Machine shops that mill housings and gearbox cases have to check them before a batch runs on. They need a bridge coordinate measuring machine that takes a whole housing in one set-up and is driven by joystick or by program. The buyer makes measuring equipment and sells it to factory inspection rooms, about 100 machines a year.

The room is held at 20 ± 2 °C, but presses shake the floor, dust drifts in and people lean on whatever is at hip height. Factory air comes at 6 to 10 bar. If air or power fails, nothing may drop, and no axis may run hard into its end.

The buyer's control cabinet stands apart. It supplies 48 V for the motors and ends in three keyed round plugs. Customers' fixtures bolt down with M8 screws on a 200 mm grid, and their styli have M5 threads.

| Need | Target or limit |
|---|---|
| Measuring range, X / Y / Z | 850 / 1200 / 600 mm |
| Work on the table | 630 kg |
| Clear height under the bridge | at least 650 mm |
| Payload on the vertical axis | 4 kg |
| Speed of each axis | 200 mm/s, reached within 0.5 s |
| Uncertainty along an axis, ISO 10360-2 | 3 + L/150 µm at most, L in mm |
| Resolution | 1 µm or finer |
| Width × depth × height, console included | 1.7 × 2.5 × 3.1 m at most |
| Mass without work | 4.3 t at most |
| Making cost without cabinet | EUR 55,000 |

## Design

**What has to move, and what must not**

The work may weigh 630 kg and the uncertainty is a few micrometres, so I want the work to stand still. A fixed bridge over a sliding table is stiffer, but a table for 1200 mm of work that slides 1200 mm needs 2.4 m of base. With a console in front, that breaks the 2.5 m limit. A cantilever arm gives the best access. With the 140 × 290 mm granite section I have in mind, though, 70 kg of carriage at 1.1 m reach bends it by over 20 µm (FL³/3EI, E about 50 GPa). The same section carried at both ends, 1222 mm apart, bends 2 µm (FL³/48EI), and an error map can take that out. So a bridge moves over a fixed table.

Table, beam and ram are granite, lapped by a stone works. An aluminium beam would be lighter, but it grows about three times as fast with warmth. The table, 1365 × 2050 × 350 mm, weighs 2840 kg at 2.9 kg/dm³, which is most of the mass budget.

It rests on three rubber isolators, so it can't rock or be twisted by the stand. The single one on the left carries about 15 kN. With the full work centred 200 mm outboard of it, that becomes 15 + 6.2 × 965/765 = 23 kN, against a rating of 25 kN. Whether the rubber keeps out the presses' shaking isn't shown: its natural frequency under this load has to be compared with the floor's.

**Floating on stone**

Ball guides would copy the errors of their rails and add friction at each reversal. Factory air is there, so all three slides float on pads with porous graphite faces at 5 bar, 27 in all, in three sizes.

The bridge stands on three large pads, two on the right and one on the left. The left one is worst off when the carriage is above it, with about 1.8 kN by moments about the right rail. Its 96 mm graphite disc at 5 bar has 3.6 kN of pressure times area, so it runs at half.

Only the right side guides. A granite rail, 110 × 100 mm, is bolted from under the table, so no hole breaks the pads' track. The foot straddles it with two fixed and two sprung side pads, 525 mm apart along the rail. Pads on both legs' sides would fight each other as the beam grows.

The carriage hangs round the beam on eight medium pads. The ram runs between twelve small ones on two levels, 280 mm apart.

**Driving from one side**

The bridge with everything on it weighs about 340 kg. Reaching 200 mm/s in 0.4 s takes 340 × 0.5 = 170 N. A motor on each side would push evenly, but the cost aim speaks for one motor at the right.

With the carriage at the left, the mass centre lies about 0.75 m from the belt. At 250 N the side pads see 250 × 0.75/0.525 = 357 N, against their 580 N of spring preload. They would lift at about 400 N. The motor gives 1.18 N m × 6 × 0.95 over a 120 mm turn, which is 352 N rated, but 537 N at its peak. The cabinet's amplifier must therefore hold Y to 250 N. Two keepers under a lip of the rail catch the bridge if something knocks it.

A ball screw would press its run-out into the bridge, so I use toothed belts. A first stage of 12 to 72 teeth turns a shaft with a 24-tooth pulley. Its bearings straddle that pulley, 52 mm apart. If both strands pull 720 N together at the peak, and the reducer's belt 200 N the other way, the outer bearing takes (720 × 36 + 200 × 22)/52 = 580 N, well within a 6000. The belt pulls on the foot through a 4 mm steel leaf, stiff along the belt and soft across it. At 250 N the leaf sees about 10 MPa beside its screw holes.

X and Z each have a drive of one smaller type, with the same motor, plate and reducer, again for cost. Each gives 101 N rated and 304 N peak. X needs about 70 × 0.5 = 35 N, and Z, once balanced, 23 × 0.5 = 12 N.

**A ram that can't fall**

Ram, probe and payload weigh about 230 N. A counterweight would double that on the beam. Instead a 32 mm air cylinder sits in the ram's bore. Its free area is 776 mm², so 2.5 bar lifts 194 N and 3 bar lifts 233 N. Its rod hangs on a wire link, so that it hardly pushes the ram sideways. If the balance fails, the motor's peak still exceeds the weight.

Two brakes are closed by springs and opened by air. They grip steel strips on the ram with 2 × 780 × 0.45 = 700 N. A 2.5 litre receiver is meant to keep the pads afloat while the slides stop; their air use has yet to be measured against it. On X and Y, resistors in the cabinet brake the motors, and hydraulic dampers catch what is left: 6.8 J over 40 mm on Y is 170 N on average.

At the right end of X, with the ram right down, the probe stops close beside the rail's cover. A mounting ring of 77 mm would touch it in the last 2.5 mm of the damper's stroke, so a carriage that coasts in after a power failure would hit sheet steel before the damper has stopped it. The ring is therefore 68 mm across and the lower end of the probe's adapter 67 mm. They clear the cover by 2 mm with the damper pushed home, even with the lower Z buffer squeezed. That leaves 5.5 mm of wall for the set screws between them, so these are M4 × 5.

**Dust, and a leg that has to get through**

The rail lies under covers with a 150 mm slot, closed by a cloth band 160 mm wide. The leg can't pass through the band, so a low plinth lets the band run through it, and a deck above carries the leg up through the slot. The deck clears the covers' lips by 1.5 mm and the band by 2 mm. A tube under each cover's top is there for people's weight; how far the lip then sinks towards the deck must still be calculated.

**Making a hundred a year**

The foot is sand cast in A356 and milled. From a solid block, two thirds of 44 kg would become chips. Casting asks for 2° of draft on its ends and inner walls. The legs are steel tube, welded and stress relieved before their seats are faced. Carriage plates are 20 mm aluminium, milled, because their mass rides on the beam. Covers are laser-cut sheet, folded and powder coated, with no tools to pay off. Where two dowels locate a joint, one sits in a round hole and the other in a slot, so their distances needn't match.

Granite, pads' graphite, motors, belts, bearings, glass scales, heads, isolators and dampers are bought. The Y scale sits on a granite bar that carries nothing else.

**Cables, assembly and service**

The X and Z motors' leads, the signal trunk and the air roll in a loop beside the rail and climb the right leg. All but the X lead roll again behind the beam to the carriage, and the probe's lead and the balance's air hang in a loop to the ram. Each motor has its own cable. The outer guideway cover is notched at its cable entry, so it draws off sideways without unplugging anything.

The stand comes first, then the table with its rail, Y drive and stylus rack. Foot, legs and beam follow, then the carriage with its preloads, and the ram. The axes are squared at the pad adjusters. Covers and console go on last, and a laser maps the errors.

**Check**

- Range: met, 850 / 1200 / 600 mm between limit switches, with nothing to spare, so each switch has to be set on the finished machine. The stylus rack and the reference sphere take up some of that room at the rear, and must be unbolted for the full 1200 mm.
- Work of 630 kg: met at the isolators, 23 of 25 kN.
- Clear height: met, 743 mm under the tower's screws. The stylus hangs lower, so work above about 600 mm must pass beside it.
- Payload of 4 kg: met, with the balance at 3 bar.
- Speed: met by calculation, 0.4 s to 200 mm/s on all axes.
- Uncertainty: not shown. At 2 °C off, a 1200 mm steel gauge outgrows the scale by about 1200 × (0.0115 − 0.008) × 2 = 8 µm, which leaves little of the 3 + 1200/150 = 11 µm allowed; aluminium work outgrows it by about 36 µm. Temperature sensors on scales and work must be added to correct this; the rest is to be tested after mapping.
- Resolution: met, 0.5 µm.
- Size: met, under 1.57 m wide over the console's lead, 2.25 m deep and 2.82 m high.
- Mass: met, 3.8 t estimated.
- Air or power failure: the brake's 700 N covers the ram; stopping distances, and the blow on Z's rubber buffers, are to be tested. At the right end of X with the ram down, the probe clears the rail's cover by 2 mm with the damper pushed home.
- M8 grid, M5 styli, three plugs and 48 V: met.
- Cost: not costed; quotes must be added up before release. The single Y motor, the one type of drive for X and Z, the cast foot and the sheet covers serve it.

Some weak spots stay open. Y relies on the amplifier's force limit to keep its pads down: the buyer must confirm it before release. The Z brake closes too late to spare the rubber buffer at full speed, so the buffer takes up to 23 × 0.2²/2 = 0.5 J; how hard that stops the ram is to be tested. With the 80 mm stylus, the ball just meets the bare table as the lower Z switch trips, so an overrun there presses on the probe; Z's stops and switches must move up. The tall rack post's port lies behind the Y range and is served by hand.

design.py (build123d, millimetres) builds the pieces and their assembly, and ends with product, the parts list, where each made piece names the folder of its shop programs. Its other words: bodies: what moves as one, the first standing still; joins: how the copies of a body hold; joints: a tree, each at 0 in the pose drawn; stops: copies that meet at the end of a range; couples: gears, screws, belts and cables; followers: pushed along until they touch; cables: drawn only; order: each copy with the way it comes from, and how far; show: about six seconds of the product at work; carries: the load of its use; yearly: how many are made in a year; spec: the ratings, loads, sizes and flows of such a product; drives: what moves each axis; tools: tool points with their payload. Part 1 of 5:

FILE: design.py
"""Bridge coordinate measuring machine, 850 x 1200 x 600: granite table, beam and ram on air bearings, with belt drives."""

import math
from collections import defaultdict
from contextlib import contextmanager
from typing import NamedTuple

from build123d import *


X, Y, Z = Vector(1, 0, 0), Vector(0, 1, 0), Vector(0, 0, 1)
ON_BASE = (Align.CENTER, Align.CENTER, Align.MIN)
CUT = Mode.SUBTRACT
SIDES = (-1, 1)
SHEET, HEAVY_SHEET, BRACKET_SHEET = 1.5, 2, 3
# The cut edges of all powder coated sheet are broken by 0.3 while it is flat, and are drawn square
FOLD = 2 * SHEET  # from a cover's outer corner to the end of its bend
PLATE = 20
PITCH = {3: 0.5, 4: 0.7, 5: 0.8, 6: 1, 8: 1.25, 10: 1.5, 12: 1.75, 16: 2}
CLEARANCE = {3: 3.4, 4: 4.5, 5: 5.5, 6: 6.6, 8: 9, 10: 11, 12: 13.5, 16: 17.5}
COUNTERBORE = {4: 8, 5: 10, 6: 11, 8: 15, 12: 25}
WASHER_BORE, WASHER_D, WASHER_T = 13, 24, 2.5  # ISO 7089, under every M12 head that bears on granite
ANGLE_LEG, ANGLE_WALL = 50, 5
# Carriage plates, bearing brackets, right sole and beam take one dowel of each pair in a round hole, and the other in a slot that points at it
DOWEL_PLAY, DOWEL_SLOT_DEPTH, SOLE_SLOT_DEPTH, BEAM_BUSH_DEPTH = 2, 13, 17, 18

# Travel: the limit switch trips at the end of the measuring range, and the damper (Z: the buffer) meets OVERTRAVEL further on
TRAVEL_X, TRAVEL_Y, TRAVEL_Z, OVERTRAVEL = 850, 1200, 600, 2
RANGE_X = (146 - TRAVEL_X - 2 * OVERTRAVEL, 146)
RANGE_Y = (134 - TRAVEL_Y - 2 * OVERTRAVEL, 134)
RANGE_Z = (144 - TRAVEL_Z - 2 * OVERTRAVEL, 144)
BUFFER_D, BUFFER_H, SWITCH_L, SWITCH_GAP = 20, 15, 30, 10  # the switch stands back by more than the buffer gives at full speed
STOP_LEG, STOP_WALL, STOP_W, STOP_HEIGHT, STOP_SPREAD = 45, 8, 56, 35, 14
# The dampers stop a slide that coasts in at 200 mm/s: the bridge's 6.8 J with about 200 N, the carriage's 1.3 J with about 190 N. No pad lifts
STROKE_X, STROKE_Y = 8, 40
DAMPER_Z, DAMPER_PLATE_T, DAMPER_PLATE_Z, STRIKER_D = 81, 15, (10, 198), 20

# Table
TABLE_W, TABLE_D, TABLE_H, TABLE_TOP = 1365, 2050, 350, 830
TABLE_UNDER = TABLE_TOP - TABLE_H
INSERT_D, INSERT_L, INSERT_THREAD, INSERT_SUNK = 16, 28, 20, 0.5
GRID, GRID_START, GRID_COUNT = 200, (285, 160), (5, 7)

# Stand
STAND_W, STAND_H, STAND_WALL, STAND_UNDER, STAND_INSET = 100, 200, 6, 30, 30
STAND_TOP = STAND_UNDER + STAND_H
BEARER_X, SUPPORT_Y, LEVELLER_Y = (300, 1065), (450, 1600), (250, 1800)
ISOLATORS = [(BEARER_X[0], TABLE_D / 2), *((BEARER_X[1], y) for y in SUPPORT_Y)]
TIP_STOPS = [(BEARER_X[0], y) for y in SUPPORT_Y]
PEDESTAL_W, STAND_PLATE_W, STAND_PLATE_T, ISOLATOR_H, ISOLATOR_BOLTS = 80, 160, 15, 100, 62
LEVELLER_D, TIP_STOP_L, TIP_STOP_HEAD, TIP_STOP_GAP = 16, 120, 10, 2
PEDESTAL_H = TABLE_UNDER - ISOLATOR_H - STAND_PLATE_T - STAND_TOP
SERVICE_W, SERVICE_H, SERVICE_FOOT = 440, 195, 55
SOCKETS, GROMMET_AT, GROMMET_HOLE = [(x, 130) for x in (70, 125, 180)], (5, 60), 25
LEAD_CLIP_Y, CLIP_SLOT = 1840, (10, 9.5)  # the clip's way for the cables: off its origin, and over its seat
INTERFACE_W, INTERFACE_H, INTERFACE_AT = 130, 80, (-120, 120)
RELAY_AT, RELAY_SIZE = (10, 130), (22.5, 98, 124)
PLUGS = {"cabinet": (32, 28), "console": (25, -26), "lamp": (46, -26), "air unit": (0, -26), "front switch": (-20, -26), "rear switch": (-38, -26), "safety relay": (-33, 0)}
BOARD_T, BOARD_MARGIN, BOARD_LIFT = 1.6, 5, 10

# Skirt
SKIRT_W, SKIRT_H, SKIRT_UNDER, SKIRT_RIM, SKIRT_SEAM = 1500, 400, 40, 22, 830
SKIRT_SHORT, SKIRT_LONG = SKIRT_SEAM - SKIRT_RIM - 2, TABLE_D - SKIRT_SEAM - SKIRT_RIM - 2
SKIRT_BRACKET_W, SKIRT_BRACKET_T, SKIRT_BRACKET_IN = 60, 5, 140
BEARER_L = TABLE_D - 2 * (STAND_INSET + STAND_W)

# Air bearings at 5 bar. The large pads carry up to 1800 N; the springs press the medium ones with 580 N and the small ones with 215 N,
# which is a third to a half of pressure times area. Each pad is lapped flat after its graphite is bonded in
AIR_GAP, BALL_R, SOCKET_DEPTH, PAD_LIFT, PAD_GROOVE = 0.01, 4, 7, 5, (4, 1)
# An O-ring in each socket snaps behind the ball and keeps the pad on it while no stone is there; another keeps each plunger in its sleeve
RING_BORE, RING_CORD, RING_GROOVE_W, RING_GROOVE_H = 7.5, 1.5, 2, 1.3
SOCKET_MOUTH, BALL_NECK, BALL_LAND, SOCKET_RING_Z, PLUNGER_RING_Z = 8.4, 7.4, 0.5, 1.3, 12  # z from the ball's centre
ADJUSTER, SLEEVE, SWITCH_THREAD = (12, 1), (16, 1.5), (8, 1)  # fine threads: diameter, pitch
SLEEVE_BORE, SLEEVE_DEPTH, STACK_H, KEY_FLATS = 10.2, 20, 7.6, 6
MANIFOLD_L, MANIFOLD_W, MANIFOLD_H, MANIFOLD_PORTS = 130, 20, 16, [10 * k - 45 for k in range(10)]

# Guideway: x from the rail's middle, z from the table's top
RAIL_X, RAIL_W, RAIL_H, RAIL_Y = 1305, 110, 100, (97, 2020)
RAIL_HEAD, RAIL_REBATE = 80, 12
KEEPER_L, KEEPER_T, KEEPER_Y, KEEPER_GAP = 50, 15, (-235, 160), 2
GUIDE_IN, GUIDE_OUT, GUIDE_TOP, GUIDE_BEVEL, GUIDE_SLOT, GUIDE_BEND = -160, 200, 225, 13, 75, 4
TABLE_EDGE = TABLE_W - RAIL_X
CAP_TOP, CAP_EDGE, CAP_FLANGE = 100, 81, 28
GUIDE_LIP, COVER_RAIL, COVER_RAIL_WALL, COVER_RAIL_X = 12, (30, 50), 2, 130
COVER_SLOT_Y = (CAP_TOP + 2, TABLE_D - CAP_TOP - 2)
BAND_W, BAND_T, BAND_END, BAND_CLAMP_T, BAND_SCREW_Y, BAND_TAKE_UP, BAND_BAR = 2 * GUIDE_SLOT + 10, 1, 40, 4, 65, 12, 20
BAND_TOP = GUIDE_TOP - SHEET - HEAVY_SHEET - BAND_BAR
BAR_W, BAR_H, BAR_Y, SILL_W = 30, 30, (440, 1750), 12
SILL_HOLE = 7  # ISO 273 coarse: the sill's screws go into bonded inserts that lie over a metre apart
SCALE_W, SCALE_T, SCALE_SPARE, Y_SCALE_SPARE, HEAD_GAP = 10, 3, 25, 50, 1
HEAD_L, HEAD_REACH, HEAD_H, HEAD_WINDOW = 50, 40, 25, 30
X_SCALE_BACK = 1  # the X scale lies where its head runs once the pads' preload has sprung the rear plate back

# Bridge: y from the beam's front face
BEAM_Y, BEAM_X, BEAM_H, BEAM_TOP = 1430, (3, 1345), 290, 1940
BEAM_D, BEAM_CHAMFER = 140, 2
BEAM_UNDER = BEAM_TOP - BEAM_H
LEG_FRONT, LEG_COVER_FRONT, LEG_COVER_TOP = 14, -7.5, 1945
FACING, GRINDING, LEG_HEAD_T, SOLE_T = 1, 0.5, 24, 19.5  # what mill and grinder take off after welding, and the plates that they leave
HOOD_ROOM = STROKE_X  # the leg covers' tops stand off the beam's ends by what the X dampers give
LEFT_X, LEFT_COVER_X, LEFT_COVER_BACK, LEFT_COVER_Z = 68, (-83, 81.5), 302, (6, 830)  # x from the leg's middle, z from the table
LEFT_TUBE, LEFT_WALL, LEFT_PAD_Y, LEG_MARGIN = (120, 200), 5, 50, 8
RIGHT_TUBE, RIGHT_WALL, RIGHT_HEAD_W, COVER_PILLAR = (140, 240), 6, 148, 20
# The dust band is wider than the covers' slot: the right leg reaches round its edges by a plinth, and over it by a deck that runs under the covers' lips
PLINTH, PLINTH_WALL, DECK_T, DECK_GAP, BAND_NOTCH = (180, 260), 8, 8, 2, (BAND_W + 3, 10, 5)
FOOT_V = LEG_FRONT + RIGHT_TUBE[1] / 2
FOOT_L, FOOT_SKIRT, FOOT_PAD_Z, FOOT_DRAFT, SOLE_L = 554, RAIL_HEAD + KEEPER_GAP, -42, 2, 330
FOOT_NOSE = 75  # the foot reaches further to the front, where the ram hangs
FOOT_Y, FOOT_PAD_Y = (-FOOT_L / 2 - FOOT_NOSE, FOOT_L / 2), (-225 - FOOT_NOSE, 225)
RIGHT_COVER_X, RIGHT_COVER_BACK, RIGHT_COVER_Z = (-91.5, 95), 188, (128, 910)  # from the rail's top under the leg's middle
TRAY_X, TRAY_Y, TRAY_DROP, TRAY_WALL = (152, 1211), (24, 300), 60, 220
TRAY_BRACKET_L, TRAY_BRACKET_Y, TRAY_BOLTS, TRAY_PLAY = 250, 165, (38, 110), 3

# Carriage: x from its middle, y and z from the beam's upper front edge
CARRIAGE_X, RAM_Y = 955, -100
TOWER_W, TOWER_FRONT, TOWER_SEAM, TOWER_BACK, TOWER_UNDER, TOWER_CAP_H = 230, -190, -12, 150, -364.5, 105
HOOD_W, HOOD_Y, HOOD_UNDER = 484, (-62, 255), -90
PILLAR_H, FLOOR_T, TOP_T = 70, 6, 12
WING_W, WING_UNDER, X_PAD_SPREAD, X_PAD_Z = 472, -85, 195, (-45, -245)
FRONT_STEM, REAR_STEM, REAR_UNDER = 220, 100, -325
COLLAR_H, COLLAR_Z, BRAKE_Z, Z_PAD_SPREAD = 50, (-170, 110), -12, 21
POST_W, POST_D, POST_X = 40, 30, 90
BRAKE_Y, BRAKE_W, BRAKE_L, BRAKE_BORE, BRAKE_BOLTS = -30, 64, 33, 50, 25
SHOE_D, SHOE_L, SHOE_STUD, LINING_T, SHOE_GAP = 16, 26, 6, 2, 0.5
STRIP_W, STRIP_T, Z_STOP_Y, Z_HEAD_Z, SWITCH_LEAD = 16, 1, -35, 55, (POST_X + 12, -45)

# Ram and probe: z from the ram's lower end
RAM_W, RAM_END = 80, 1585
RAM_L, RAM_BORE, BARREL_D, BARREL_BORE, BARREL_L, YOKE_W, YOKE_D, TONGUE_W = 965, 50, 35, 32, 670, 148, 90, 36
HANGER_D, HANGER_H, HANGER_BORE, HANGER_CROWN, HANGER_THREAD, LINK_WIRE, LINK_END = 25, 52, 14, 6, (20, 1.5), 2, (10, 18)
ADAPTER_D, ADAPTER_WAIST, ADAPTER_L, RING_T, CASE_D, CASE_L, NOSE_D, NOSE_L = 84, 67, 92, 6, 66, 43, 45, 37
ADAPTER_BORE, SPIGOT_H, CASE_BORE, CASE_DEPTH, NOSE_BORE, SEAT_T = 56, 12, 40, 37, 16, 6
CONTACT_BALL, CONTACT_PIN, CONTACT_R, CONTACT_SPREAD, CARRIER_D, CARRIER_TOP, SPRING_SEAT = 5, 3, 14, 3, 14, -116, 4
INSULATOR_D, INSULATOR_R, MAGNET_D, MAGNET_H = 4, (2.5, 7.5), 10, 5
CASE_TOP = -ADAPTER_L - RING_T
SEAT_TOP = CASE_TOP - CASE_DEPTH + SEAT_T
CONTACT_RISE = math.sqrt(((CONTACT_BALL + CONTACT_PIN) / 2) ** 2 - CONTACT_SPREAD**2)
PIN_Z, PIN_L = SEAT_TOP + CONTACT_RISE, 14
NOSE_END, DIAPHRAGM_D, DIAPHRAGM_H, PROBE_SOCKET = CASE_TOP - CASE_L - NOSE_L, 30, 6, (0, -13)
CARRIER_END, STYLUS_PLATE_D, STYLUS_PLATE_L, STYLUS_L, STYLUS_BALL = -193, 40, 20, 80, 8
STYLUS_NECK, STYLUS_COLLAR = 16, (26, 4)  # the rack's fork holds the plate down by this collar while the probe lifts off
# The stylus plate hangs by the magnet's pull, across a gap, on three pairs of balls under three pins of the carrier. They are unevenly spaced, so that it seats one way only
STYLUS_SEATS, MAGNET_GAP, STYLUS_PLATE_TOP, STYLUS_RECESS = (90, 220, 320), 0.1, 5, CARRIER_D + 2
INDEX_AT, INDEX_HOLE, INDEX_PIN = (15, 5), 4, (3, 10)  # the port's pin keeps a parked plate clocked
STYLUS_Z = CARRIER_END - MAGNET_GAP

# Belt drives, HTD 5M: z along the shaft, x along the long belt
BELT_PITCH, PITCH_LINE, BELT_BACK, BELT_W, REDUCER_BELT_W = 5, 0.57, 1.7, 15, 9
PULLEY_TEETH, WHEEL_TEETH, PINION_TEETH, GROOVE_W, GROOVE_DEPTH = 24, 72, 12, 3.2, 2.2
PULLEY_R, WHEEL_R, PINION_R = (n * BELT_PITCH / (2 * math.pi) - PITCH_LINE for n in (PULLEY_TEETH, WHEEL_TEETH, PINION_TEETH))
BELT_OUT = PULLEY_R + BELT_BACK
MOTOR_REACH, MOTOR_FACE, MOTOR_SHAFT, TENSION = 110, 12, 8, 3
BELT_Z, WHEEL_Z, WHEEL_SCREW_Z, PULLEY_SCREW_Z = -20, (32, 44), 27.5, -6
SHAFT_D, SHAFT_Z, SHAFT_FLAT, FLAT_W, BEARING_D, BEARING_W, CAP_D = 12, (-41, 44), 5.5, 7, 28, 8, 48
# The two bearings straddle the drive pulley, 52 apart: at the Y peak each takes under 600 N, a third of its static rating at most
JOURNAL_D, JOURNAL_END, OUTBOARD_D, OUTBOARD_FLOAT = 10, -32, 26, 0.5
BRACKET_X, BRACKET_LEG, BRACKET_W, BRACKET_H, BRACKET_ARM = (-46, 20), 20, 50, 43, 12
BRACKET_NOSE = 24  # rounded, so that the ram's belt angle and clamp stay clear while the lower buffer gives
IDLER_BEARING, IDLER_BUSH, IDLER_SHOULDER = (8, 22, 7), 13, 18
BEARING_PRESS, HUB_SCREW = 0.01, 5  # the ring that turns sits tight: k5 on the shaft, N7 in the idler
MOUNT_OFFSET, DRIVE_MOUNTS, IDLER_MOUNTS, SPACER_L = -48, (72, 122), (-85, -35), 30
BELT_SPAN = {"y": 1600, "x": 1280, "z": 700}
CLAMP_L, CLAMP_W, CLAMP_T, CLAMP_BOLTS, CLAMP_OUT, ARM_T = 40, 35, 8, 12.5, 27, 4
CONDUIT_D, CARRIER_END_SIZE, CARRIER_BOLTS = 28, (20, 58, 36), 22

# Stylus rack and reference sphere
RACK_Y, RACK_X, RACK_POSTS, RACK_BAR, RACK_POST_H = 1530, (210, 1180), (320, 1105), 40, 305
RACK_FOOT_X, RACK_FOOT_D, RACK_FOOT_T, RACK_FOOT_BOLTS = (-60, 38), 70, 12, (-45, 29)
TALL_POST, TALL_POST_H, SHORT_RAIL_L = (955, 1640), 530, 124  # its port lies behind the Y range and is served by hand
PORT_X, PORT_W, PORT_BLOCK, PORT_REACH, PORT_WEB = [350 + 180 * k for k in range(5)], 84, 42, 70, 8
FORK_T, FORK_DROP, FORK_GAP, FORK_SEAT = 12, 18, 18, (STYLUS_PLATE_D + 1, 2)
SPHERE_AT, SPHERE_POST_D, SPHERE_POST_H, SPHERE_D, SPHERE_STEM, SPHERE_LEAN = (370, 1378), 40, 180, 30, 70, 40
SPHERE_FLANGE, SPHERE_BOLTS, SPHERE_BASE_H, THUMB_SCREW, THUMB_SCREW_Z = (100, 12), 38, 124, (8, 16), 90
SPHERE_SOCKET, SPHERE_FACE = (20, 50), 14

# Console: x from its middle, y up the slope
CONSOLE_AT, CONSOLE_TILT, CONSOLE_W, CONSOLE_D, CONSOLE_H = (935, -170, 708), 20, 440, 165, 85
TRAY_W, TRAY_LIP, TRAY_NOTCH, TRAY_SPARE = 480, 32, 250, 5
KEY_W, KEY_D, KEY_COLUMNS, KEY_ROWS = 20, 13, [40 * k - 100 for k in range(6)], [30 + 24 * k for k in range(5)]
KEYS = [(x, y) for x in KEY_COLUMNS for y in KEY_ROWS if x > 0 or y < 60]
COLOURED_KEYS = dict(zip(((x, KEY_ROWS[0]) for x in KEY_COLUMNS[3:]), ("Start key", "Step key", "Halt key")))
KEY_LAMPS, LIGHT_PIPE = [(x - 15, y) for x in KEY_COLUMNS[3:] for y in KEY_ROWS[1:]], (3, 8)
KEY_FIELD_W, KEY_FIELD_Y, KEY_PLATE_LAP = 258, (10, 155), 6  # the keys lie one sheet lower than the joysticks
DISPLAY, DISPLAY_AT, JOYSTICKS, STOP_AT, PANEL_HOLE = (96, 42), (-62, 109), [(-175, 60), (175, 60)], (172, 133), 22.3
KEYBOARD_W, KEYBOARD_D, GLAND_AT = 260, 145, (105, 52)
JOYSTICK_PLUGS, STOP_PLUG, CONSOLE_PLUG = [(s * 121, 60) for s in SIDES], (121, 133), (121, GLAND_AT[0])
STAY_APEX, STAY_UNDER, STAY_SPREAD, STAY_LEAN, STAY_RIDGE = -350, 85, 0.115, 0.138, 16  # the post widens from an apex under the floor
HOOK_W, HOOK_H, HOOK_LIP = 250, 42, 15

# The owner's workpiece and lamp
FIXTURE_AT, FIXTURE, BELL_D, BELL_Z, LAMP_AT = (622, 632), (322, 375, 14), 250, 333, (1102, 195)
FIXTURE_BOLTS = ((485, 685), (480, 760))  # x and y of the four inserts that it is screwed to


class Pad(NamedTuple):
    """An air pad: z = 0 is the stone that it floats on, and its hose leaves along x."""

    name: str
    d: float
    h: float
    graphite: float
    grooves: tuple
    port: float

    @property
    def ball(self):
        return self.h - SOCKET_DEPTH + BALL_R

    @property
    def seat(self):
        return self.h + PAD_LIFT


class Motor(NamedTuple):
    name: str
    d: float
    length: float
    pilot: float
    bolt_circle: float
    torque: float
    peak: float
    angle: float


class Damper(NamedTuple):
    """A shock absorber: z = 0 is its cap's face with the rod out, and z points at the slide."""

    name: str
    thread: tuple
    length: float
    stroke: float
    rod: float
    cap: tuple
    joules: float
    grams: float

    @property
    def body(self):
        nose = -self.cap[1] - self.stroke
        return (nose - self.length, nose)


class Screws(NamedTuple):
    """A set of like screws: the points under their heads, the way the heads face, and the thickness that they clamp."""

    kind: str
    d: int
    length: float
    grip: float
    up: Vector
    points: list


LARGE, MEDIUM, SMALL = Pad("Large", 100, 25, 4.5, (34, 20), 15), Pad("Medium", 70, 18, 4.5, (20,), 11.5), Pad("Small", 37, 12, 3, (8.5,), 8)
BIG_MOTOR, SMALL_MOTOR = Motor("Large", 76, 165, 30, 60, 1.18, 1.8, 180), Motor("Small", 54, 125, 22, 40, 0.34, 1.02, 30)
Y_DAMPER, X_DAMPER = Damper("Y", (20, 1.5), 154, STROKE_Y, 6, (18, 16), 20, 260), Damper("X", ADJUSTER, 46, STROKE_X, 4, (10, 7), 3, 40)
CAP, BUTTON = "Cap screw", "Button screw"


def frame(at, z=Z, x=None):
    return Location(Plane(origin=at, z_dir=z, x_dir=x))


def polar(r, angle, z=0):
    return Vector(r * math.cos(math.radians(angle)), r * math.sin(math.radians(angle)), z)


def corners(x, y, z, about=(0, 0)):
    return [(about[0] + i * x, about[1] + j * y, z) for i in SIDES for j in SIDES]


def both(size, middle=0):
    return (middle - size / 2, middle + size / 2)


# Sizes that follow from the air pads' heights
FOOT_IN, FOOT_WEB = RAIL_W / 2 + MEDIUM.seat, LARGE.seat
FOOT_OUT, FOOT_TOP = FOOT_IN + PLATE, FOOT_WEB + PLATE
FOOT_LEAN = math.tan(math.radians(FOOT_DRAFT))
SOLE_TOP, DECK_UNDER = FOOT_TOP + SOLE_T, BAND_TOP - RAIL_H + DECK_GAP
RIGHT_HEAD_TOP, LEFT_HEAD_TOP = BEAM_UNDER - TABLE_TOP - RAIL_H, BEAM_UNDER - TABLE_TOP
LEFT_V = LEG_FRONT + LEFT_TUBE[1] / 2
FRONT_Y, REAR_Y = (-MEDIUM.seat - PLATE, -MEDIUM.seat), (BEAM_D + MEDIUM.seat, BEAM_D + MEDIUM.seat + PLATE)
SADDLE_Z = (MEDIUM.seat, MEDIUM.seat + PLATE)
COLLAR_IN = RAM_W / 2 + SMALL.seat
COLLAR_OUT, COLLAR_MID = COLLAR_IN + PLATE, COLLAR_IN + PLATE / 2
COLLAR_TOP = COLLAR_Z[1] + COLLAR_H / 2
TOP_UNDER = RAM_END + RAM_L + RANGE_Z[1] - BEAM_TOP + PLATE + BUFFER_H
TOP_TOP = TOP_UNDER + TOP_T
FLOOR_TOP = TOWER_UNDER + SHEET + FLOOR_T
HOOD_TOP = SADDLE_Z[1] + PILLAR_H + SHEET
POST_Y = FRONT_Y[1] + POST_D / 2
TRAY_FLOOR = HEAVY_SHEET - BEAM_H - TRAY_DROP

# Datums
TABLE = Pos(0, 0, TABLE_TOP)
GUIDE = Pos(RAIL_X, 0, TABLE_TOP)
FOOT = Pos(RAIL_X, BEAM_Y + FOOT_V, TABLE_TOP + RAIL_H)
LEFT = Pos(LEFT_X, BEAM_Y, TABLE_TOP)
BEAM = Pos(0, BEAM_Y, BEAM_TOP)
CARRIAGE = Pos(CARRIAGE_X, BEAM_Y, BEAM_TOP)
RAM = Pos(CARRIAGE_X, BEAM_Y + RAM_Y, RAM_END)
CONSOLE = Pos(CONSOLE_AT) * Rot(X=CONSOLE_TILT)
HOOK = Pos(CONSOLE_AT[0], 0, SKIRT_UNDER + SKIRT_H)
SERVICE = Pos(1100, TABLE_D - 105, STAND_TOP)
RECEIVER = Pos(BEARER_X[1], TABLE_D / 2, STAND_TOP)
LEAD_CLIP = frame((BEARER_X[1], LEAD_CLIP_Y, STAND_TOP), Z, -Y)
X_BELT_Z, X_BELT_Y, Z_BELT_Y = -165, BEAM_D + SPACER_L + PLATE - BELT_Z, POST_Y - MOUNT_OFFSET
Y_BELT_X, Y_BELT_Z = FOOT_OUT + ARM_T + BELT_OUT, -190
DRIVE = {
    "y": GUIDE * frame((Y_BELT_X, 1880, RAIL_H + Y_BELT_Z - BELT_Z), Z, -Y),
    "x": BEAM * frame((1330, X_BELT_Y + BELT_Z, X_BELT_Z), -Y, -X),
    "z": CARRIAGE * frame((BELT_Z, Z_BELT_Y, 103), -X, Z),
}
IDLER = {axis: place * Pos(BELT_SPAN[axis], 0, 0) for axis, place in DRIVE.items()}
LEDGES = [DRIVE["y"] * Pos(sum(DRIVE_MOUNTS) / 2, MOUNT_OFFSET, PLATE), IDLER["y"] * Pos(sum(IDLER_MOUNTS) / 2, MOUNT_OFFSET, PLATE)]
LEDGE_Y = (TABLE_EDGE - Y_BELT_X - MOUNT_OFFSET, 12)
SKIRTS = {
    "Front skirt": (SKIRT_W, [Pos(SKIRT_W / 2, 0, SKIRT_UNDER)]),
    "Rear skirt": (SKIRT_W, [Pos(SKIRT_W / 2, TABLE_D, SKIRT_UNDER) * Rot(Z=180)]),
    "Short skirt": (SKIRT_SHORT, [Pos(x, (SKIRT_RIM + SKIRT_SEAM) / 2, SKIRT_UNDER) * Rot(Z=a) for x, a in ((0, -90), (SKIRT_W, 90))]),
    "Long skirt": (SKIRT_LONG, [Pos(x, (TABLE_D - SKIRT_RIM + SKIRT_SEAM) / 2, SKIRT_UNDER) * Rot(Z=a) for x, a in ((0, -90), (SKIRT_W, 90))]),
}
CAP_ANGLES = [GUIDE * Pos(TABLE_EDGE, HEAVY_SHEET, -TABLE_H / 2), GUIDE * Pos(TABLE_EDGE, TABLE_D - HEAVY_SHEET, -TABLE_H / 2) * Rot(X=180)]
COLLARS = [Pos(0, RAM_Y, z) for z in COLLAR_Z]
BRAKE_COLLAR = Pos(0, RAM_Y, BRAKE_Z)
KEEPERS = [Pos(0, y, -FOOT_SKIRT) for y in KEEPER_Y]
BRAKES = [frame((s * COLLAR_OUT, BRAKE_Y, 0), s * X, Z) for s in SIDES]
RACK_FEET = [Pos(x, RACK_Y, 0) for x in RACK_POSTS] + [Pos(*TALL_POST, 0) * Rot(Z=180)]
INSERTS = [(GRID_START[0] + GRID * i, GRID_START[1] + GRID * j) for i in range(GRID_COUNT[0]) for j in range(GRID_COUNT[1])]
INSERTS += [tuple((foot * Pos(x, 0, 0)).position)[:2] for foot in RACK_FEET for x in RACK_FOOT_BOLTS]
INSERTS += [(SPHERE_AT[0] + s * SPHERE_BOLTS, SPHERE_AT[1]) for s in SIDES] + [(x, FIXTURE_BOLTS[1][0]) for x in FIXTURE_BOLTS[0]]

# Air pads: place on the stone, size, and whether a spring presses it. The ram is squared at the adjusters in its collars, from the front and the left;
# its sprung pads face the beam or the right and are set on the bench. So is the carriage's lower front pad, its datum: lean and twist are set at the two upper ones
FOOT_PADS = [(frame((0, y, 0), Z, -s * Y), LARGE, False) for s, y in zip(SIDES, FOOT_PAD_Y)]
FOOT_PADS += [(frame((side * RAIL_W / 2, y, FOOT_PAD_Z), side * X, -s * Y), MEDIUM, side > 0) for side in SIDES for s, y in zip(SIDES, FOOT_PAD_Y)]
LEFT_PADS = [(frame((0, LEFT_PAD_Y, 0), Z, Y), LARGE, False)]
SADDLE_PADS = [(frame((s * X_PAD_SPREAD, BEAM_D / 2, 0), Z, -s * X), MEDIUM, False) for s in SIDES]
FRONT_PADS, REAR_PADS = ([(frame((x, y, z), up, way), MEDIUM, y > 0) for x, z, way in ((-X_PAD_SPREAD, X_PAD_Z[0], X), (X_PAD_SPREAD, X_PAD_Z[0], -X), (0, X_PAD_Z[1], Z))] for y, up in ((0, -Y), (BEAM_D, Y)))


def collar_pads(hose=Z):
    return [(frame((s * RAM_W / 2, 0, 0), s * X, hose), SMALL, s > 0) for s in SIDES] + [(frame((s * Z_PAD_SPREAD, -RAM_W / 2, 0), -Y, hose), SMALL, False) for s in SIDES]


RAM_BACK_PADS = [(frame((s * Z_PAD_SPREAD, RAM_Y + RAM_W / 2, z), Y, hose), SMALL, True) for z, hose in zip(COLLAR_Z, (Z, -Z)) for s in SIDES]

# Reading heads (y from the mounting face to the window, z away from the scale), stops (x toward the slide), clamps, manifolds and carrier ends
Y_HEAD = frame((-FOOT_OUT, 0, BAR_H + SCALE_T + HEAD_GAP - RAIL_H), Z, Y)
X_HEAD = frame((0, REAR_Y[0], -BEAM_H - SCALE_T - HEAD_GAP), -Z, X)
Z_HEAD = frame((RAM_W / 2 + SCALE_T + HEAD_GAP, FRONT_Y[0], Z_HEAD_Z), X, Z)
Y_SWITCH_X = -FOOT_OUT - BUFFER_H
FOOT_SETBACK = round((RAIL_H + FOOT_TOP - STOP_HEIGHT) * FOOT_LEAN)  # the draft of the foot's ends, at the height of the switches
Y_SWITCHES = [GUIDE * Pos(Y_SWITCH_X, FOOT.position.Y + end + tip - s * (OVERTRAVEL + FOOT_SETBACK) - STOP_SPREAD, 0) for s, end, tip in zip(SIDES, RANGE_Y, FOOT_Y)]  # they look at the foot's side
DAMPER_PLATES = [GUIDE * Pos(0, y, 0) * Rot(Z=a) for y, a in zip(RAIL_Y, (180, 0))]
Y_DAMPERS = [FOOT * frame((0, end + s * PLINTH[1] / 2 - FOOT_NOSE * (s < 0), DAMPER_Z), -s * Y, X) for s, end in zip(SIDES, RANGE_Y)]
X_STOPS = [CARRIAGE * frame((end + s * (REAR_STEM / 2 + BUFFER_H), BEAM_D, -255), Y, -s * X) for s, end in zip(SIDES, RANGE_X)]
BUFFER_SEAT, SWITCH_SEAT = (frame((0, s * STOP_SPREAD, STOP_HEIGHT), X) for s in SIDES)
X_DAMPERS = [stop * BUFFER_SEAT * Pos(0, 0, BUFFER_H) for stop in X_STOPS]
Y_CLAMP = frame((FOOT_OUT + ARM_T, 0, Y_BELT_Z), X, Y)
X_ANGLE = frame((0, REAR_Y[1], X_BELT_Z + BELT_OUT), Z, X)
Z_ANGLE = frame((0, Z_BELT_Y - BELT_OUT - RAM_Y, RAM_L + PLATE + ANGLE_WALL), -Y, -X)
ANGLE_CLAMP = Pos(0, CLAMP_OUT, 0) * Rot(X=180)
FOOT_MANIFOLD, SADDLE_MANIFOLD = Pos(0, -190, FOOT_TOP), Pos(0, 145, SADDLE_Z[1])
COLLAR_MANIFOLDS = [frame((0, -COLLAR_MID, s * BRAKE_W / 2), s * Z, X) for s in SIDES]
BRAKE_VALVE, REGULATOR, SADDLE_BOX = Pos(-163, 10, SADDLE_Z[1]), Pos(163, 10, SADDLE_Z[1]), Pos(150, 128, SADDLE_Z[1])
LEG_BOX, RAM_CLIP = Pos(25, 95, RIGHT_HEAD_TOP), frame((POST_X, FRONT_Y[1], 470), -Y, X)
HANGER_Y, HANGER_X, HANGER_Z = -90, 150, -245
Y_CARRIER_END = frame((HANGER_X + BRACKET_SHEET, HANGER_Y, HANGER_Z), X, Y)
Y_CARRIER_START = frame((Y_CARRIER_END.position.X + CARRIER_END_SIZE[2] / 2 - 5, FOOT.position.Y + sum(RANGE_Y) / 2 + HANGER_Y, SHEET - TABLE_H), Z, Y)
X_CARRIER_END = frame((35, REAR_Y[1] + SPACER_L, -228), Y, X)
X_CARRIER_START = frame((CARRIAGE_X + sum(RANGE_X) / 2 + 35, X_CARRIER_END.position.Y + CARRIER_END_SIZE[2] / 2, TRAY_FLOOR), Z, X)
TRAY_BRACKETS = [frame((x, TRAY_BRACKET_Y, TRAY_FLOOR + ANGLE_WALL), -Z, -s * X) for s, x in zip(SIDES, (LEFT_X + LEFT_TUBE[0] / 2, RAIL_X - RIGHT_TUBE[0] / 2))]

# Screws, each set in the datum of the pieces that it joins, but for those on the leg and guideway covers, the rack, the sphere and the fixture
ISOLATOR_SCREWS = Screws(CAP, 10, 25, 10, Z, corners(ISOLATOR_BOLTS, ISOLATOR_BOLTS, 10))
SERVICE_SCREWS = Screws(CAP, 6, 12, BRACKET_SHEET, Z, [(s * 200, 38, BRACKET_SHEET) for s in SIDES])
AIR_UNIT_SCREWS = Screws(CAP, 6, 12, BRACKET_SHEET, -Y, [(x, 0, 175) for x in (-190, -10)])
RECEIVER_SCREWS = Screws(CAP, 6, 12, 5, Z, [(0, s * 190, 5) for s in SIDES])
RAIL_SCREWS = Screws(CAP, 12, 300, 276, -Z, [(0, y, -276) for y in range(235, 2000, 330)])  # from under the table, so that the pads' track is unbroken
SILL_SCREWS = Screws(CAP, 6, 40, BAR_H, Z, [(GUIDE_IN + SHEET + SILL_W / 2, y, BAR_H) for y in range(BAR_Y[0] + 85, BAR_Y[1], 380)])
DAMPER_SCREWS = Screws(CAP, 8, 30, DAMPER_PLATE_T, Y, [(s * 22, DAMPER_PLATE_T, z) for s in SIDES for z in (25, 75)])
STOP_SCREWS = Screws(CAP, 6, 20, STOP_WALL, Z, [(-32, s * STOP_SPREAD, STOP_WALL) for s in SIDES])
LEDGE_SCREWS = Screws(CAP, 8, 40, LEDGE_Y[1] - LEDGE_Y[0], Y, [(s * 10, LEDGE_Y[1], SPACER_L / 2) for s in SIDES])
DRIVE_SCREWS, IDLER_SCREWS = (Screws(CAP, 6, 55, PLATE - 7 + SPACER_L, -Z, [(u, MOUNT_OFFSET, 7) for u in mounts]) for mounts in (DRIVE_MOUNTS, IDLER_MOUNTS))
ON_LEDGE = dict(length=25, grip=PLATE - 7)
AXLE_SCREW = Screws(CAP, 8, 45, IDLER_BUSH + 2 * IDLER_BEARING[2], -Z, [(0, 0, -IDLER_BUSH - 2 * IDLER_BEARING[2])])
CAP_SCREWS = Screws(BUTTON, 4, 10, HEAVY_SHEET, Z, [polar(19, a, PLATE + HEAVY_SHEET) for a in (0, 120, 240)])
BRACKET_SCREWS = Screws(CAP, 6, 55, BRACKET_H, -Z, [(BRACKET_X[0] + BRACKET_LEG / 2, s * 7, -BRACKET_H) for s in SIDES])
BRACKET_DOWELS = [Pos(BRACKET_X[0] + BRACKET_LEG / 2, s * 18, 0) for s in SIDES]
CLAMP_SCREWS = Screws(CAP, 4, 12, CLAMP_T, Z, corners(CLAMP_BOLTS, CLAMP_BOLTS, CLAMP_T))
ANGLE_SCREWS = Screws(CAP, 6, 16, ANGLE_WALL, Y, [(0, ANGLE_WALL, z) for z in (22, 40)])
TONGUE_SCREWS = ANGLE_SCREWS._replace(up=-Y, points=[(0, 0, z) for z in (22, 40)])
HEAD_SCREWS = Screws(CAP, 4, 45, HEAD_REACH - 5, Y, [(s * 17, HEAD_REACH - 5, HEAD_H / 2) for s in SIDES])
MANIFOLD_SCREWS = Screws(CAP, 4, 25, MANIFOLD_H, Z, [(s * 57, 0, MANIFOLD_H) for s in SIDES])
UNIT_SCREWS = Screws(CAP, 4, 12, 4, Z, [(s * 28, 0, 4) for s in SIDES])
CLIP_SCREW = Screws(CAP, 4, 12, 4, Z, [(-10, 0, 4)])
CARRIER_SCREWS = Screws(BUTTON, 6, 12, SHEET, -Z, [(0, s * CARRIER_BOLTS, -SHEET) for s in SIDES])
TRAY_CARRIER_SCREWS = Screws(BUTTON, 6, 12, HEAVY_SHEET, -Z, [(0, s * CARRIER_BOLTS, -HEAVY_SHEET) for s in SIDES])
HANGER_CARRIER_SCREWS = Screws(BUTTON, 6, 12, BRACKET_SHEET, -Z, [(0, s * CARRIER_BOLTS, -BRACKET_SHEET) for s in SIDES])
SPACED_CARRIER_SCREWS = Screws(CAP, 6, 55, PLATE - 7 + SPACER_L, -Z, [(0, s * CARRIER_BOLTS, 7 - PLATE - SPACER_L) for s in SIDES])
KEEPER_SCREWS = Screws(CAP, 8, 30, KEEPER_T, -Z, [(FOOT_OUT - 9.5, s * 13, -KEEPER_T) for s in SIDES])
ARM_SCREWS = Screws(CAP, 8, 16, ARM_T, X, [(FOOT_OUT + ARM_T, s * 30, -45) for s in SIDES])
HANGER_SCREWS = Screws(CAP, 6, 16, BRACKET_SHEET, X, [(FOOT_OUT + BRACKET_SHEET, HANGER_Y + s * 13, -25) for s in SIDES])
SOLE_SCREWS = Screws(CAP, 10, 35, SOLE_T, Z, corners(58, 146, SOLE_TOP))
SOLE_DOWELS = [(0, s * 146, FOOT_TOP) for s in SIDES]
# The M12 screws are drawn to 40 N m, which puts 55 MPa on the granite under their washers. Two dowels a leg keep the beam square
BEAM_SEATS = ((40, LEFT_X), (30, RAIL_X - 15))
BEAM_BOLTS = (BEAM_SEATS[0], (20, RAIL_X - 5))  # their holes stand clear of the inserts for the X drive and its idler
LEFT_BEAM_SCREWS, RIGHT_BEAM_SCREWS = (Screws(CAP, 12, 300, BEAM_H - 13, Z, corners(half, 48, -13, (x, BEAM_D / 2))) for half, x in BEAM_BOLTS)
LEFT_BEAM_DOWELS, RIGHT_BEAM_DOWELS = ([BEAM * Pos(x + s * half, BEAM_D / 2, -BEAM_H) for s in SIDES] for half, x in BEAM_SEATS)
TRAY_SCREWS = Screws(BUTTON, 5, 10, HEAVY_SHEET, -Z, [(x, 11, -BEAM_H - HEAVY_SHEET) for x in range(TRAY_X[0] + 50, TRAY_X[1], 320)])
TRAY_END_SCREWS = Screws(BUTTON, 5, 8, HEAVY_SHEET, Z, [(TRAY_BOLTS[0], s * TRAY_BOLTS[1], ANGLE_WALL + HEAVY_SHEET) for s in SIDES])
SADDLE_SCREWS = [Screws(CAP, 8, 35, PLATE, up, [(s * x, y, sum(SADDLE_Z) / 2) for x in (22, 140, 218) for s in SIDES]) for y, up in ((FRONT_Y[0], -Y), (REAR_Y[1], Y))]
SADDLE_DOWELS = [frame((s * x, y, sum(SADDLE_Z) / 2), up, X) for x, y, up in ((165, FRONT_Y[1], -Y), (172, REAR_Y[0], Y)) for s in SIDES]
COLLAR_SCREWS = Screws(CAP, 6, 25, PLATE - 7, Y, [(i * COLLAR_MID, COLLAR_IN + PLATE - 7, j * 14) for i in SIDES for j in SIDES])
BRAKE_SCREWS = Screws(CAP, 5, 40, BRAKE_L - 5, Z, corners(BRAKE_BOLTS, BRAKE_BOLTS, BRAKE_L - 5))
POST_SCREWS = Screws(CAP, 8, 35, PLATE, -Y, [(s * POST_X, FRONT_Y[0], z) for s in SIDES for z in (65, 120)])
TOP_SCREWS = Screws(CAP, 6, 25, TOP_T, Z, [(s * POST_X + k * 10, POST_Y, TOP_TOP) for s in SIDES for k in SIDES])
FLOOR_SCREWS = Screws(BUTTON, 6, 20, FLOOR_T, -Z, [(s * 80, sum(FRONT_Y) / 2, FLOOR_TOP - FLOOR_T) for s in SIDES])
FRONT_SHELL_SCREWS, REAR_SHELL_SCREWS = (Screws(BUTTON, 4, 10, SHEET, Z, [(s * 80, y, TOP_TOP + SHEET) for s in SIDES]) for y in (TOWER_FRONT + 15, TOWER_BACK - 15))
SHELL_FOOT_SCREWS = Screws(BUTTON, 4, 8, SHEET, -Z, [(s * 80, TOWER_FRONT + 15, TOWER_UNDER) for s in SIDES])
SHELL_HOOD_SCREWS = Screws(BUTTON, 4, 8, SHEET, Z, [(s * 80, TOWER_BACK + 14, HOOD_TOP + SHEET) for s in SIDES])
HOOD_SCREWS = Screws(BUTTON, 5, 8, SHEET, Z, corners(205, 60, HOOD_TOP, (0, BEAM_D / 2)))
TOWER_CAP_SCREWS = Screws(BUTTON, 5, 8, SHEET, Z, corners(45, 125, TOP_TOP + PILLAR_H + SHEET, (0, -20)))
YOKE_SCREWS = Screws(CAP, 6, 30, PLATE - 7, Z, corners(28, 28, RAM_L + PLATE - 7))
ADAPTER_SCREWS = Screws(CAP, 5, 25, 12, -Z, corners(14, 14, -12))
CASE_SCREWS = Screws(CAP, 3, 25, SPIGOT_H + RING_T, Z, [polar(24, a, SPIGOT_H - ADAPTER_L) for a in (30, 150, 210, 330)])
LEFT_COVER_SCREWS = Screws(BUTTON, 5, 8, SHEET, -Y, [(0, LEG_COVER_FRONT, z) for z in (128, 675)])
LEFT_PANEL_SCREWS = Screws(BUTTON, 5, 8, SHEET, X, [(LEFT_COVER_X[1], 150, z) for z in (128, 675)])
RIGHT_COVER_SCREW = Screws(BUTTON, 5, 8, SHEET, -Y, [(0, LEG_COVER_FRONT - FOOT_V, 400)])
RIGHT_BEAM_COVER_SCREW = Screws(BUTTON, 5, 16, -LEG_COVER_FRONT, -Y, [(0, LEG_COVER_FRONT - FOOT_V, 800)])
RIGHT_PANEL_SCREWS = Screws(BUTTON, 5, 8, SHEET, -X, [(RIGHT_COVER_X[0], 24, z) for z in (170, 468)])
CAP_ANGLE_SCREWS = Screws(CAP, 6, 16, ANGLE_WALL, X, [(ANGLE_WALL, 32, s * 110) for s in SIDES])
END_CAP_SCREWS = Screws(BUTTON, 4, 8, HEAVY_SHEET, -Y, [(40, -HEAVY_SHEET, z) for z in (-150, 0, 150)])
BAND_SCREWS = Screws(BUTTON, 4, 30, HEAVY_SHEET + BAND_BAR + BAND_T, Z, [(s * 40, y, GUIDE_TOP - SHEET) for s in SIDES for y in (BAND_SCREW_Y, TABLE_D - BAND_SCREW_Y)])
INNER_TOP_SCREWS, OUTER_TOP_SCREWS = (Screws(BUTTON, 4, 8, SHEET, Z, [(x, y, GUIDE_TOP) for y in (50, TABLE_D - 50)]) for x in (-115, 145))
INNER_WALL_SCREWS = Screws(BUTTON, 4, 8, SHEET, -X, [(GUIDE_IN, y, 20) for y in (BAR_Y[0] + 30, BAR_Y[1] - 30)])
OUTER_WALL_SCREWS = Screws(BUTTON, 4, 8, SHEET, X, [(GUIDE_OUT, y, z) for y in (18, TABLE_D - 18) for z in (-300, 0)])
RACK_FOOT_SCREWS = Screws(CAP, 8, 25, RACK_FOOT_T, Z, [(x, 0, RACK_FOOT_T) for x in RACK_FOOT_BOLTS])
POST_FOOT_SCREWS = Screws(CAP, 5, 20, RACK_FOOT_T - 6, -Z, [(s * 10, 0, 6) for s in SIDES])
RAIL_POST_SCREW = Screws(CAP, 8, 45, RACK_BAR - 9, Z, [(0, 0, RACK_BAR - 9)])
PORT_SCREWS = Screws(CAP, 5, 16, PORT_WEB, -Y, [(s * 36, -RACK_BAR / 2 - PORT_WEB, -11) for s in SIDES])
SPHERE_SCREWS = Screws(CAP, 8, 25, SPHERE_FLANGE[1], Z, [(s * SPHERE_BOLTS, 0, SPHERE_FLANGE[1]) for s in SIDES])
FIXTURE_SCREWS = Screws(CAP, 8, 25, FIXTURE[2], Z, [(x - FIXTURE_AT[0], y - FIXTURE_AT[1], FIXTURE[2]) for x in FIXTURE_BOLTS[0] for y in FIXTURE_BOLTS[1]])
HOOK_SCREWS = Screws(BUTTON, 5, 10, BRACKET_SHEET + SHEET, -Y, [(s * 108, -BRACKET_SHEET, -22) for s in SIDES])
CONSOLE_SCREWS = Screws(BUTTON, 4, 12, HEAVY_SHEET + SHEET, -Z, corners(208, 70, -HEAVY_SHEET, (0, CONSOLE_D / 2)))
END_CAP_NUTS = (INNER_TOP_SCREWS, OUTER_TOP_SCREWS, OUTER_WALL_SCREWS)
KEYBOARD = Pos(0, CONSOLE_D / 2, CONSOLE_H - HEAVY_SHEET - BOARD_LIFT - BOARD_T)
GROMMET = frame((GROMMET_AT[0], 0, GROMMET_AT[1]), -Y)
RELAY = frame((RELAY_AT[0], 0, RELAY_AT[1]), -Y, X)
INTERFACE = frame((INTERFACE_AT[0], BRACKET_SHEET - BOARD_LIFT, INTERFACE_AT[1]), -Y, X)
KEYBOARD_SCREWS = Screws(BUTTON, 3, 6, BOARD_T, -Z, [*corners(KEYBOARD_W / 2 - BOARD_MARGIN, KEYBOARD_D / 2 - BOARD_MARGIN, 0), *((x, y, 0) for x, y in ((-80, -40), (0, -40), (80, -40), (0, 8), (80, 8), (40, 56)))])
INTERFACE_SCREWS = Screws(BUTTON, 3, 6, BOARD_T, Z, corners(INTERFACE_W / 2 - BOARD_MARGIN, INTERFACE_H / 2 - BOARD_MARGIN, BOARD_T))


def skirt_screws(name):
    """One over each bracket. The front skirt has a bracket on either side of the console's hook."""
    half = SKIRTS[name][0] / 2 - SKIRT_BRACKET_IN
    between = {"Front skirt": both(HOOK_W + SKIRT_BRACKET_W, CONSOLE_AT[0] - SKIRT_W / 2), "Rear skirt": [0]}.get(name, [])
    return Screws(BUTTON, 5, 8, SHEET, Z, [(x, SKIRT_RIM / 2, SKIRT_H) for x in (-half, *between, half)])


def motor_place(motor):
    return Rot(Z=motor.angle) * Pos(MOTOR_REACH, 0, MOTOR_FACE)


def motor_screws(motor):
    return Screws(CAP, 4, 16, PLATE - MOTOR_FACE, Z, [polar(motor.bolt_circle / 2, a, PLATE - MOTOR_FACE) for a in (45, 135, 225, 315)])


def pillar_studs(screws, length):
    """The M5 studs of the hexagon pillars that stand under a cover's screws."""
    return Screws("Pillar", 5, 7, 0, screws.up, [Vector(p) - screws.up * (screws.grip + length) for p in screws.points])


def seats(screws, *places, below=0):
    return [place * frame(Vector(p) - screws.up * below, screws.up) for place in places or [Pos()] for p in screws.points]


def within(datum, *places):
    return [datum.inverse() * place for place in places]


# The inserts that the stone works bonds into the granite: screws, and their datums as seen from the stone's
TABLE_TAPS = [(SILL_SCREWS, within(TABLE, GUIDE)), (STOP_SCREWS, within(TABLE, *Y_SWITCHES)), (LEDGE_SCREWS, within(TABLE, *LEDGES)), (CAP_ANGLE_SCREWS, within(TABLE, *CAP_ANGLES))]
RAIL_TAPS = [(RAIL_SCREWS, [Pos()]), (DAMPER_SCREWS, within(GUIDE, *DAMPER_PLATES))]
BEAM_TAPS = [(STOP_SCREWS, within(BEAM, *X_STOPS)), (DRIVE_SCREWS, within(BEAM, DRIVE["x"])), (IDLER_SCREWS, within(BEAM, IDLER["x"])), (TRAY_SCREWS, [Pos()]), (RIGHT_BEAM_COVER_SCREW, within(BEAM, FOOT))]
RAM_TAPS = [(YOKE_SCREWS, [Pos()]), (ADAPTER_SCREWS, [Pos()])]


# ---------------------------------------------------------------- features


def sketch_plane(axis, span):
    """The plane across an axis where a span begins; its points are (y, z), (x, z) or (x, y)."""
    return {"X": Plane.YZ.offset(min(span)), "Y": Plane.XZ.offset(-max(span)), "Z": Plane.XY.offset(min(span))}[axis]


def outline(points, radii):
    with BuildSketch() as sketch:
        Polygon(*points, align=None)
        for point, radius in zip(points, radii):
            if radius:
                fillet(sketch.vertices().sort_by_distance(Vector(point))[0], radius)
    return sketch.sketch


def pull(sketch, axis, span, mode=Mode.ADD):
    plane = sketch_plane(axis, span)
    extrude(plane * sketch, amount=max(span) - min(span), dir=plane.z_dir, mode=mode)


def prism(axis, points, span, radius=0, mode=Mode.ADD):
    pull(outline(points, radius if isinstance(radius, list) else [radius] * len(points)), axis, span, mode)


def rectangle(u, v):
    return [(min(u), min(v)), (max(u), min(v)), (max(u), max(v)), (min(u), max(v))]


def mirrored(half):
    """An outline that is symmetric about its first axis' zero, from the points of its right half."""
    return [*half, *((-u, v) for u, v in reversed(half))]


def block(x, y, z, radius=0, mode=Mode.ADD):
    prism("Z", rectangle(x, y), z, radius, mode)


def fold(axis, line, span, t=SHEET, radius=None):
    """Sheet that is bent along a line, with its thickness on the line's left and an inner radius of one thickness."""
    line, radius = [Vector(p) for p in line], radius or t
    ways = [(b - a).normalized() for a, b in zip(line, line[1:])]
    pairs = list(zip([ways[0], *ways], [*ways, ways[-1]]))
    inner = [p + Z.cross(a + b) * (t / (1 + a.dot(b))) for p, (a, b) in zip(line, pairs)]
    turns = [round(a.cross(b).Z, 6) for a, b in pairs]
    radii = [turn and radius + t * (turn > 0) for turn in turns] + [turn and radius + t * (turn < 0) for turn in reversed(turns)]
    pull(outline([(p.X, p.Y) for p in line + inner[::-1]], radii), axis, span)


def box_tube(axis, u, v, span, wall):
    prism(axis, rectangle(u, v), span, 2 * wall)
    prism(axis, rectangle((u[0] + wall, u[1] - wall), (v[0] + wall, v[1] - wall)), span, wall, CUT)

def angle_bar(axis, span, leg=ANGLE_LEG, wall=ANGLE_WALL):
    prism(axis, [(0, 0), (leg, 0), (leg, wall), (wall, wall), (wall, leg), (0, leg)], span)


def turned(profile, mode=Mode.ADD, at=Pos()):
    """A profile of (radius, z) revolved about z."""
    revolve(at * Plane.XZ.location * outline(profile, []), Axis(at), mode=mode)


def rounds(places, d, z, mode=Mode.ADD):
    with Locations(*(place * Pos(0, 0, min(z)) for place in places)):
        Cylinder(d / 2, max(z) - min(z), align=ON_BASE, mode=mode)


def disc(d, z, at=(0, 0), mode=Mode.ADD):
    rounds([Pos(*at, 0)], d, z, mode)


def bore(places, d, depth):
    rounds(places, d, (-depth, 0), CUT)


def slots(places, d, play, z):
    with BuildSketch(mode=Mode.PRIVATE) as slot:
        SlotCenterToCenter(play, d)
    for place in places:
        extrude(place * Pos(0, 0, min(z)) * slot.sketch, amount=max(z) - min(z), mode=CUT)


def hexagon(flats, z, mode=Mode.ADD):
    prism("Z", [tuple(polar(flats / math.sqrt(3), 60 * k))[:2] for k in range(6)], z, mode=mode)


def clearance_holes(screws, *places, sunk=0, washer=0):
    bore(seats(screws, *places), CLEARANCE[screws.d], screws.grip)
    if sunk:
        rounds(seats(screws, *places), COUNTERBORE[screws.d], (-washer, sunk), CUT)


def thread_depth(screws):
    return math.ceil(screws.length - screws.grip + 1.5 * PITCH[screws.d])


def blind_threads(mouths, d, depth, pitch=None):
    pitch = pitch or PITCH[d]
    bore(mouths, d, depth)
    bore(mouths, round(d - pitch + 0.01, 1), depth + math.ceil(2 * pitch))


def tapped_holes(screws, *places, through=0):
    mouths = seats(screws, *places, below=screws.grip)
    if through:
        bore(mouths, screws.d, through)
    else:
        blind_threads(mouths, screws.d, thread_depth(screws))


def stone_inserts(taps):
    for screws, places in taps:
        tapped_holes(screws, *places, through=thread_depth(screws))


def adjuster_holes(pads):
    for place, pad, sprung in pads:
        rounds([place], (SLEEVE if sprung else ADJUSTER)[0], (pad.seat - 2, pad.seat + PLATE), CUT)


def belt_grooves(teeth, radius, z):
    """HTD 5M tooth gaps."""
    with BuildSketch(mode=Mode.PRIVATE) as gaps:
        with PolarLocations(radius, teeth, start_angle=180 / teeth):
            SlotOverall(2 * GROOVE_DEPTH, GROOVE_W)
    pull(gaps.sketch, "Z", z, CUT)


# ---------------------------------------------------------------- stand and skirt


def make_stand_end_beam():
    with BuildPart() as beam:
        box_tube("X", both(STAND_W), (0, STAND_H), both(SKIRT_W - 2 * STAND_INSET), STAND_WALL)
        tapped_holes(SERVICE_SCREWS, *within(Pos(SKIRT_W / 2, TABLE_D - STAND_INSET - STAND_W / 2, STAND_UNDER), SERVICE), through=STAND_WALL)
    return beam.part


def make_stand_side_beam():
    with BuildPart() as beam:
        box_tube("Y", both(STAND_W), (0, STAND_H), both(BEARER_L), STAND_WALL)
    return beam.part


def make_stand_bearer():
    with BuildPart() as beam:
        box_tube("Y", both(STAND_W), (0, STAND_H), both(BEARER_L), STAND_WALL)
        bore([Pos(0, y - TABLE_D / 2, STAND_H) for y in LEVELLER_Y], CLEARANCE[LEVELLER_D], STAND_H)
        tapped_holes(RECEIVER_SCREWS, Pos(0, 0, STAND_H), through=STAND_WALL)
        tapped_holes(CLIP_SCREW, *within(RECEIVER * Pos(0, 0, -STAND_H), LEAD_CLIP), through=STAND_WALL)
    return beam.part


def make_pedestal():
    with BuildPart() as post:
        box_tube("Z", both(PEDESTAL_W), both(PEDESTAL_W), (0, PEDESTAL_H), STAND_WALL)
    return post.part


def make_stand_plate():
    with BuildPart() as plate:
        block(both(STAND_PLATE_W), both(STAND_PLATE_W), (-STAND_PLATE_T, 0), 10)
        bore([Pos()], LEVELLER_D, STAND_PLATE_T)
        tapped_holes(ISOLATOR_SCREWS, through=STAND_PLATE_T)
    return plate.part


def make_skirt_bracket():
    with BuildPart() as bracket:
        low, high = SHEET, SKIRT_H - SHEET
        fold("X", [(4, low), (STAND_INSET, low), (STAND_INSET, high), (4, high)], both(SKIRT_BRACKET_W), SKIRT_BRACKET_T)
        bore([Pos(0, SKIRT_RIM / 2, high)], 5, SKIRT_BRACKET_T)
    return bracket.part


def skirt_panel(name, returns=False):
    length = SKIRTS[name][0]
    fold("X", [(SKIRT_RIM, SKIRT_H), (0, SKIRT_H), (0, 0), (SKIRT_RIM, 0)], both(length - 2 * FOLD * returns))
    if returns:
        fold("Z", [(-length / 2, SKIRT_RIM), (-length / 2, 0), (length / 2, 0), (length / 2, SKIRT_RIM)], (FOLD, SKIRT_H - FOLD))
    clearance_holes(skirt_screws(name))


def make_front_skirt():
    with BuildPart() as panel:
        skirt_panel("Front skirt", returns=True)
        rounds(seats(HOOK_SCREWS, *within(SKIRTS["Front skirt"][1][0], HOOK), below=HOOK_SCREWS.grip), 6.4, (0, SHEET), CUT)  # for M5 clinch nuts
    return panel.part


def make_rear_skirt():
    with BuildPart() as panel:
        skirt_panel("Rear skirt", returns=True)
        middle = SKIRT_W / 2 - SERVICE.position.X
        prism("Y", rectangle(both(SERVICE_W, middle), (STAND_TOP - SKIRT_UNDER + 5, SKIRT_H - 20)), (0, SHEET), 12, CUT)  # service window
    return panel.part


def make_short_skirt():
    with BuildPart() as panel:
        skirt_panel("Short skirt")
    return panel.part


def make_long_skirt():
    with BuildPart() as panel:
        skirt_panel("Long skirt")
    return panel.part


def make_service_plate():
    with BuildPart() as plate:
        fold("X", [(0, SERVICE_H), (0, 0), (SERVICE_FOOT, 0)], both(SERVICE_W), BRACKET_SHEET)
        clearance_holes(SERVICE_SCREWS)
        clearance_holes(AIR_UNIT_SCREWS)
        bore([frame((x, 0, z), -Y) for x, z in SOCKETS], 20.4, BRACKET_SHEET)
        bore([GROMMET], GROMMET_HOLE, BRACKET_SHEET)  # hose and pressure switch lead
        bore(seats(INTERFACE_SCREWS, INTERFACE), 4.2, BOARD_LIFT + BOARD_T)
        tapped_holes(UNIT_SCREWS, RELAY, through=BRACKET_SHEET)
    return plate.part


def circuit_board(width, depth, screws):
    block(both(width), both(depth), (0, BOARD_T), 3)
    rounds([Pos(p[0], p[1], 0) for p in screws.points], 3.2, (0, BOARD_T), CUT)


def make_interface_board():
    with BuildPart() as board:
        circuit_board(INTERFACE_W, INTERFACE_H, INTERFACE_SCREWS)
    return board.part


# ---------------------------------------------------------------- granite, lapped to drawing by a stone works


def make_table():
    with BuildPart() as table:
        block((0, TABLE_W), (0, TABLE_D), (-TABLE_H, 0))
        chamfer(table.edges(), 3)
        bore([Pos(x, y, 0) for x, y in INSERTS], INSERT_D + 0.2, INSERT_L + INSERT_SUNK)
        clearance_holes(RAIL_SCREWS, *within(TABLE, GUIDE), sunk=TABLE_H, washer=WASHER_T)
        stone_inserts(TABLE_TAPS)
    return table.part


def make_guide_rail():
    with BuildPart() as rail:
        block(both(RAIL_W), RAIL_Y, (0, RAIL_H))
        chamfer(rail.edges().filter_by(Axis.Y), 2)
        block((RAIL_W / 2 - RAIL_REBATE, RAIL_W / 2), RAIL_Y, (0, RAIL_H - RAIL_HEAD), mode=CUT)  # the foot's keepers run under this lip
        stone_inserts(RAIL_TAPS)
    return rail.part


def make_scale_bar():
    """Of the table's stone and bonded to it, so that all three scales grow alike with warmth."""
    with BuildPart() as bar:
        prism("Y", rectangle(both(BAR_W, -FOOT_OUT - HEAD_WINDOW), (0, BAR_H)), BAR_Y)
    return bar.part
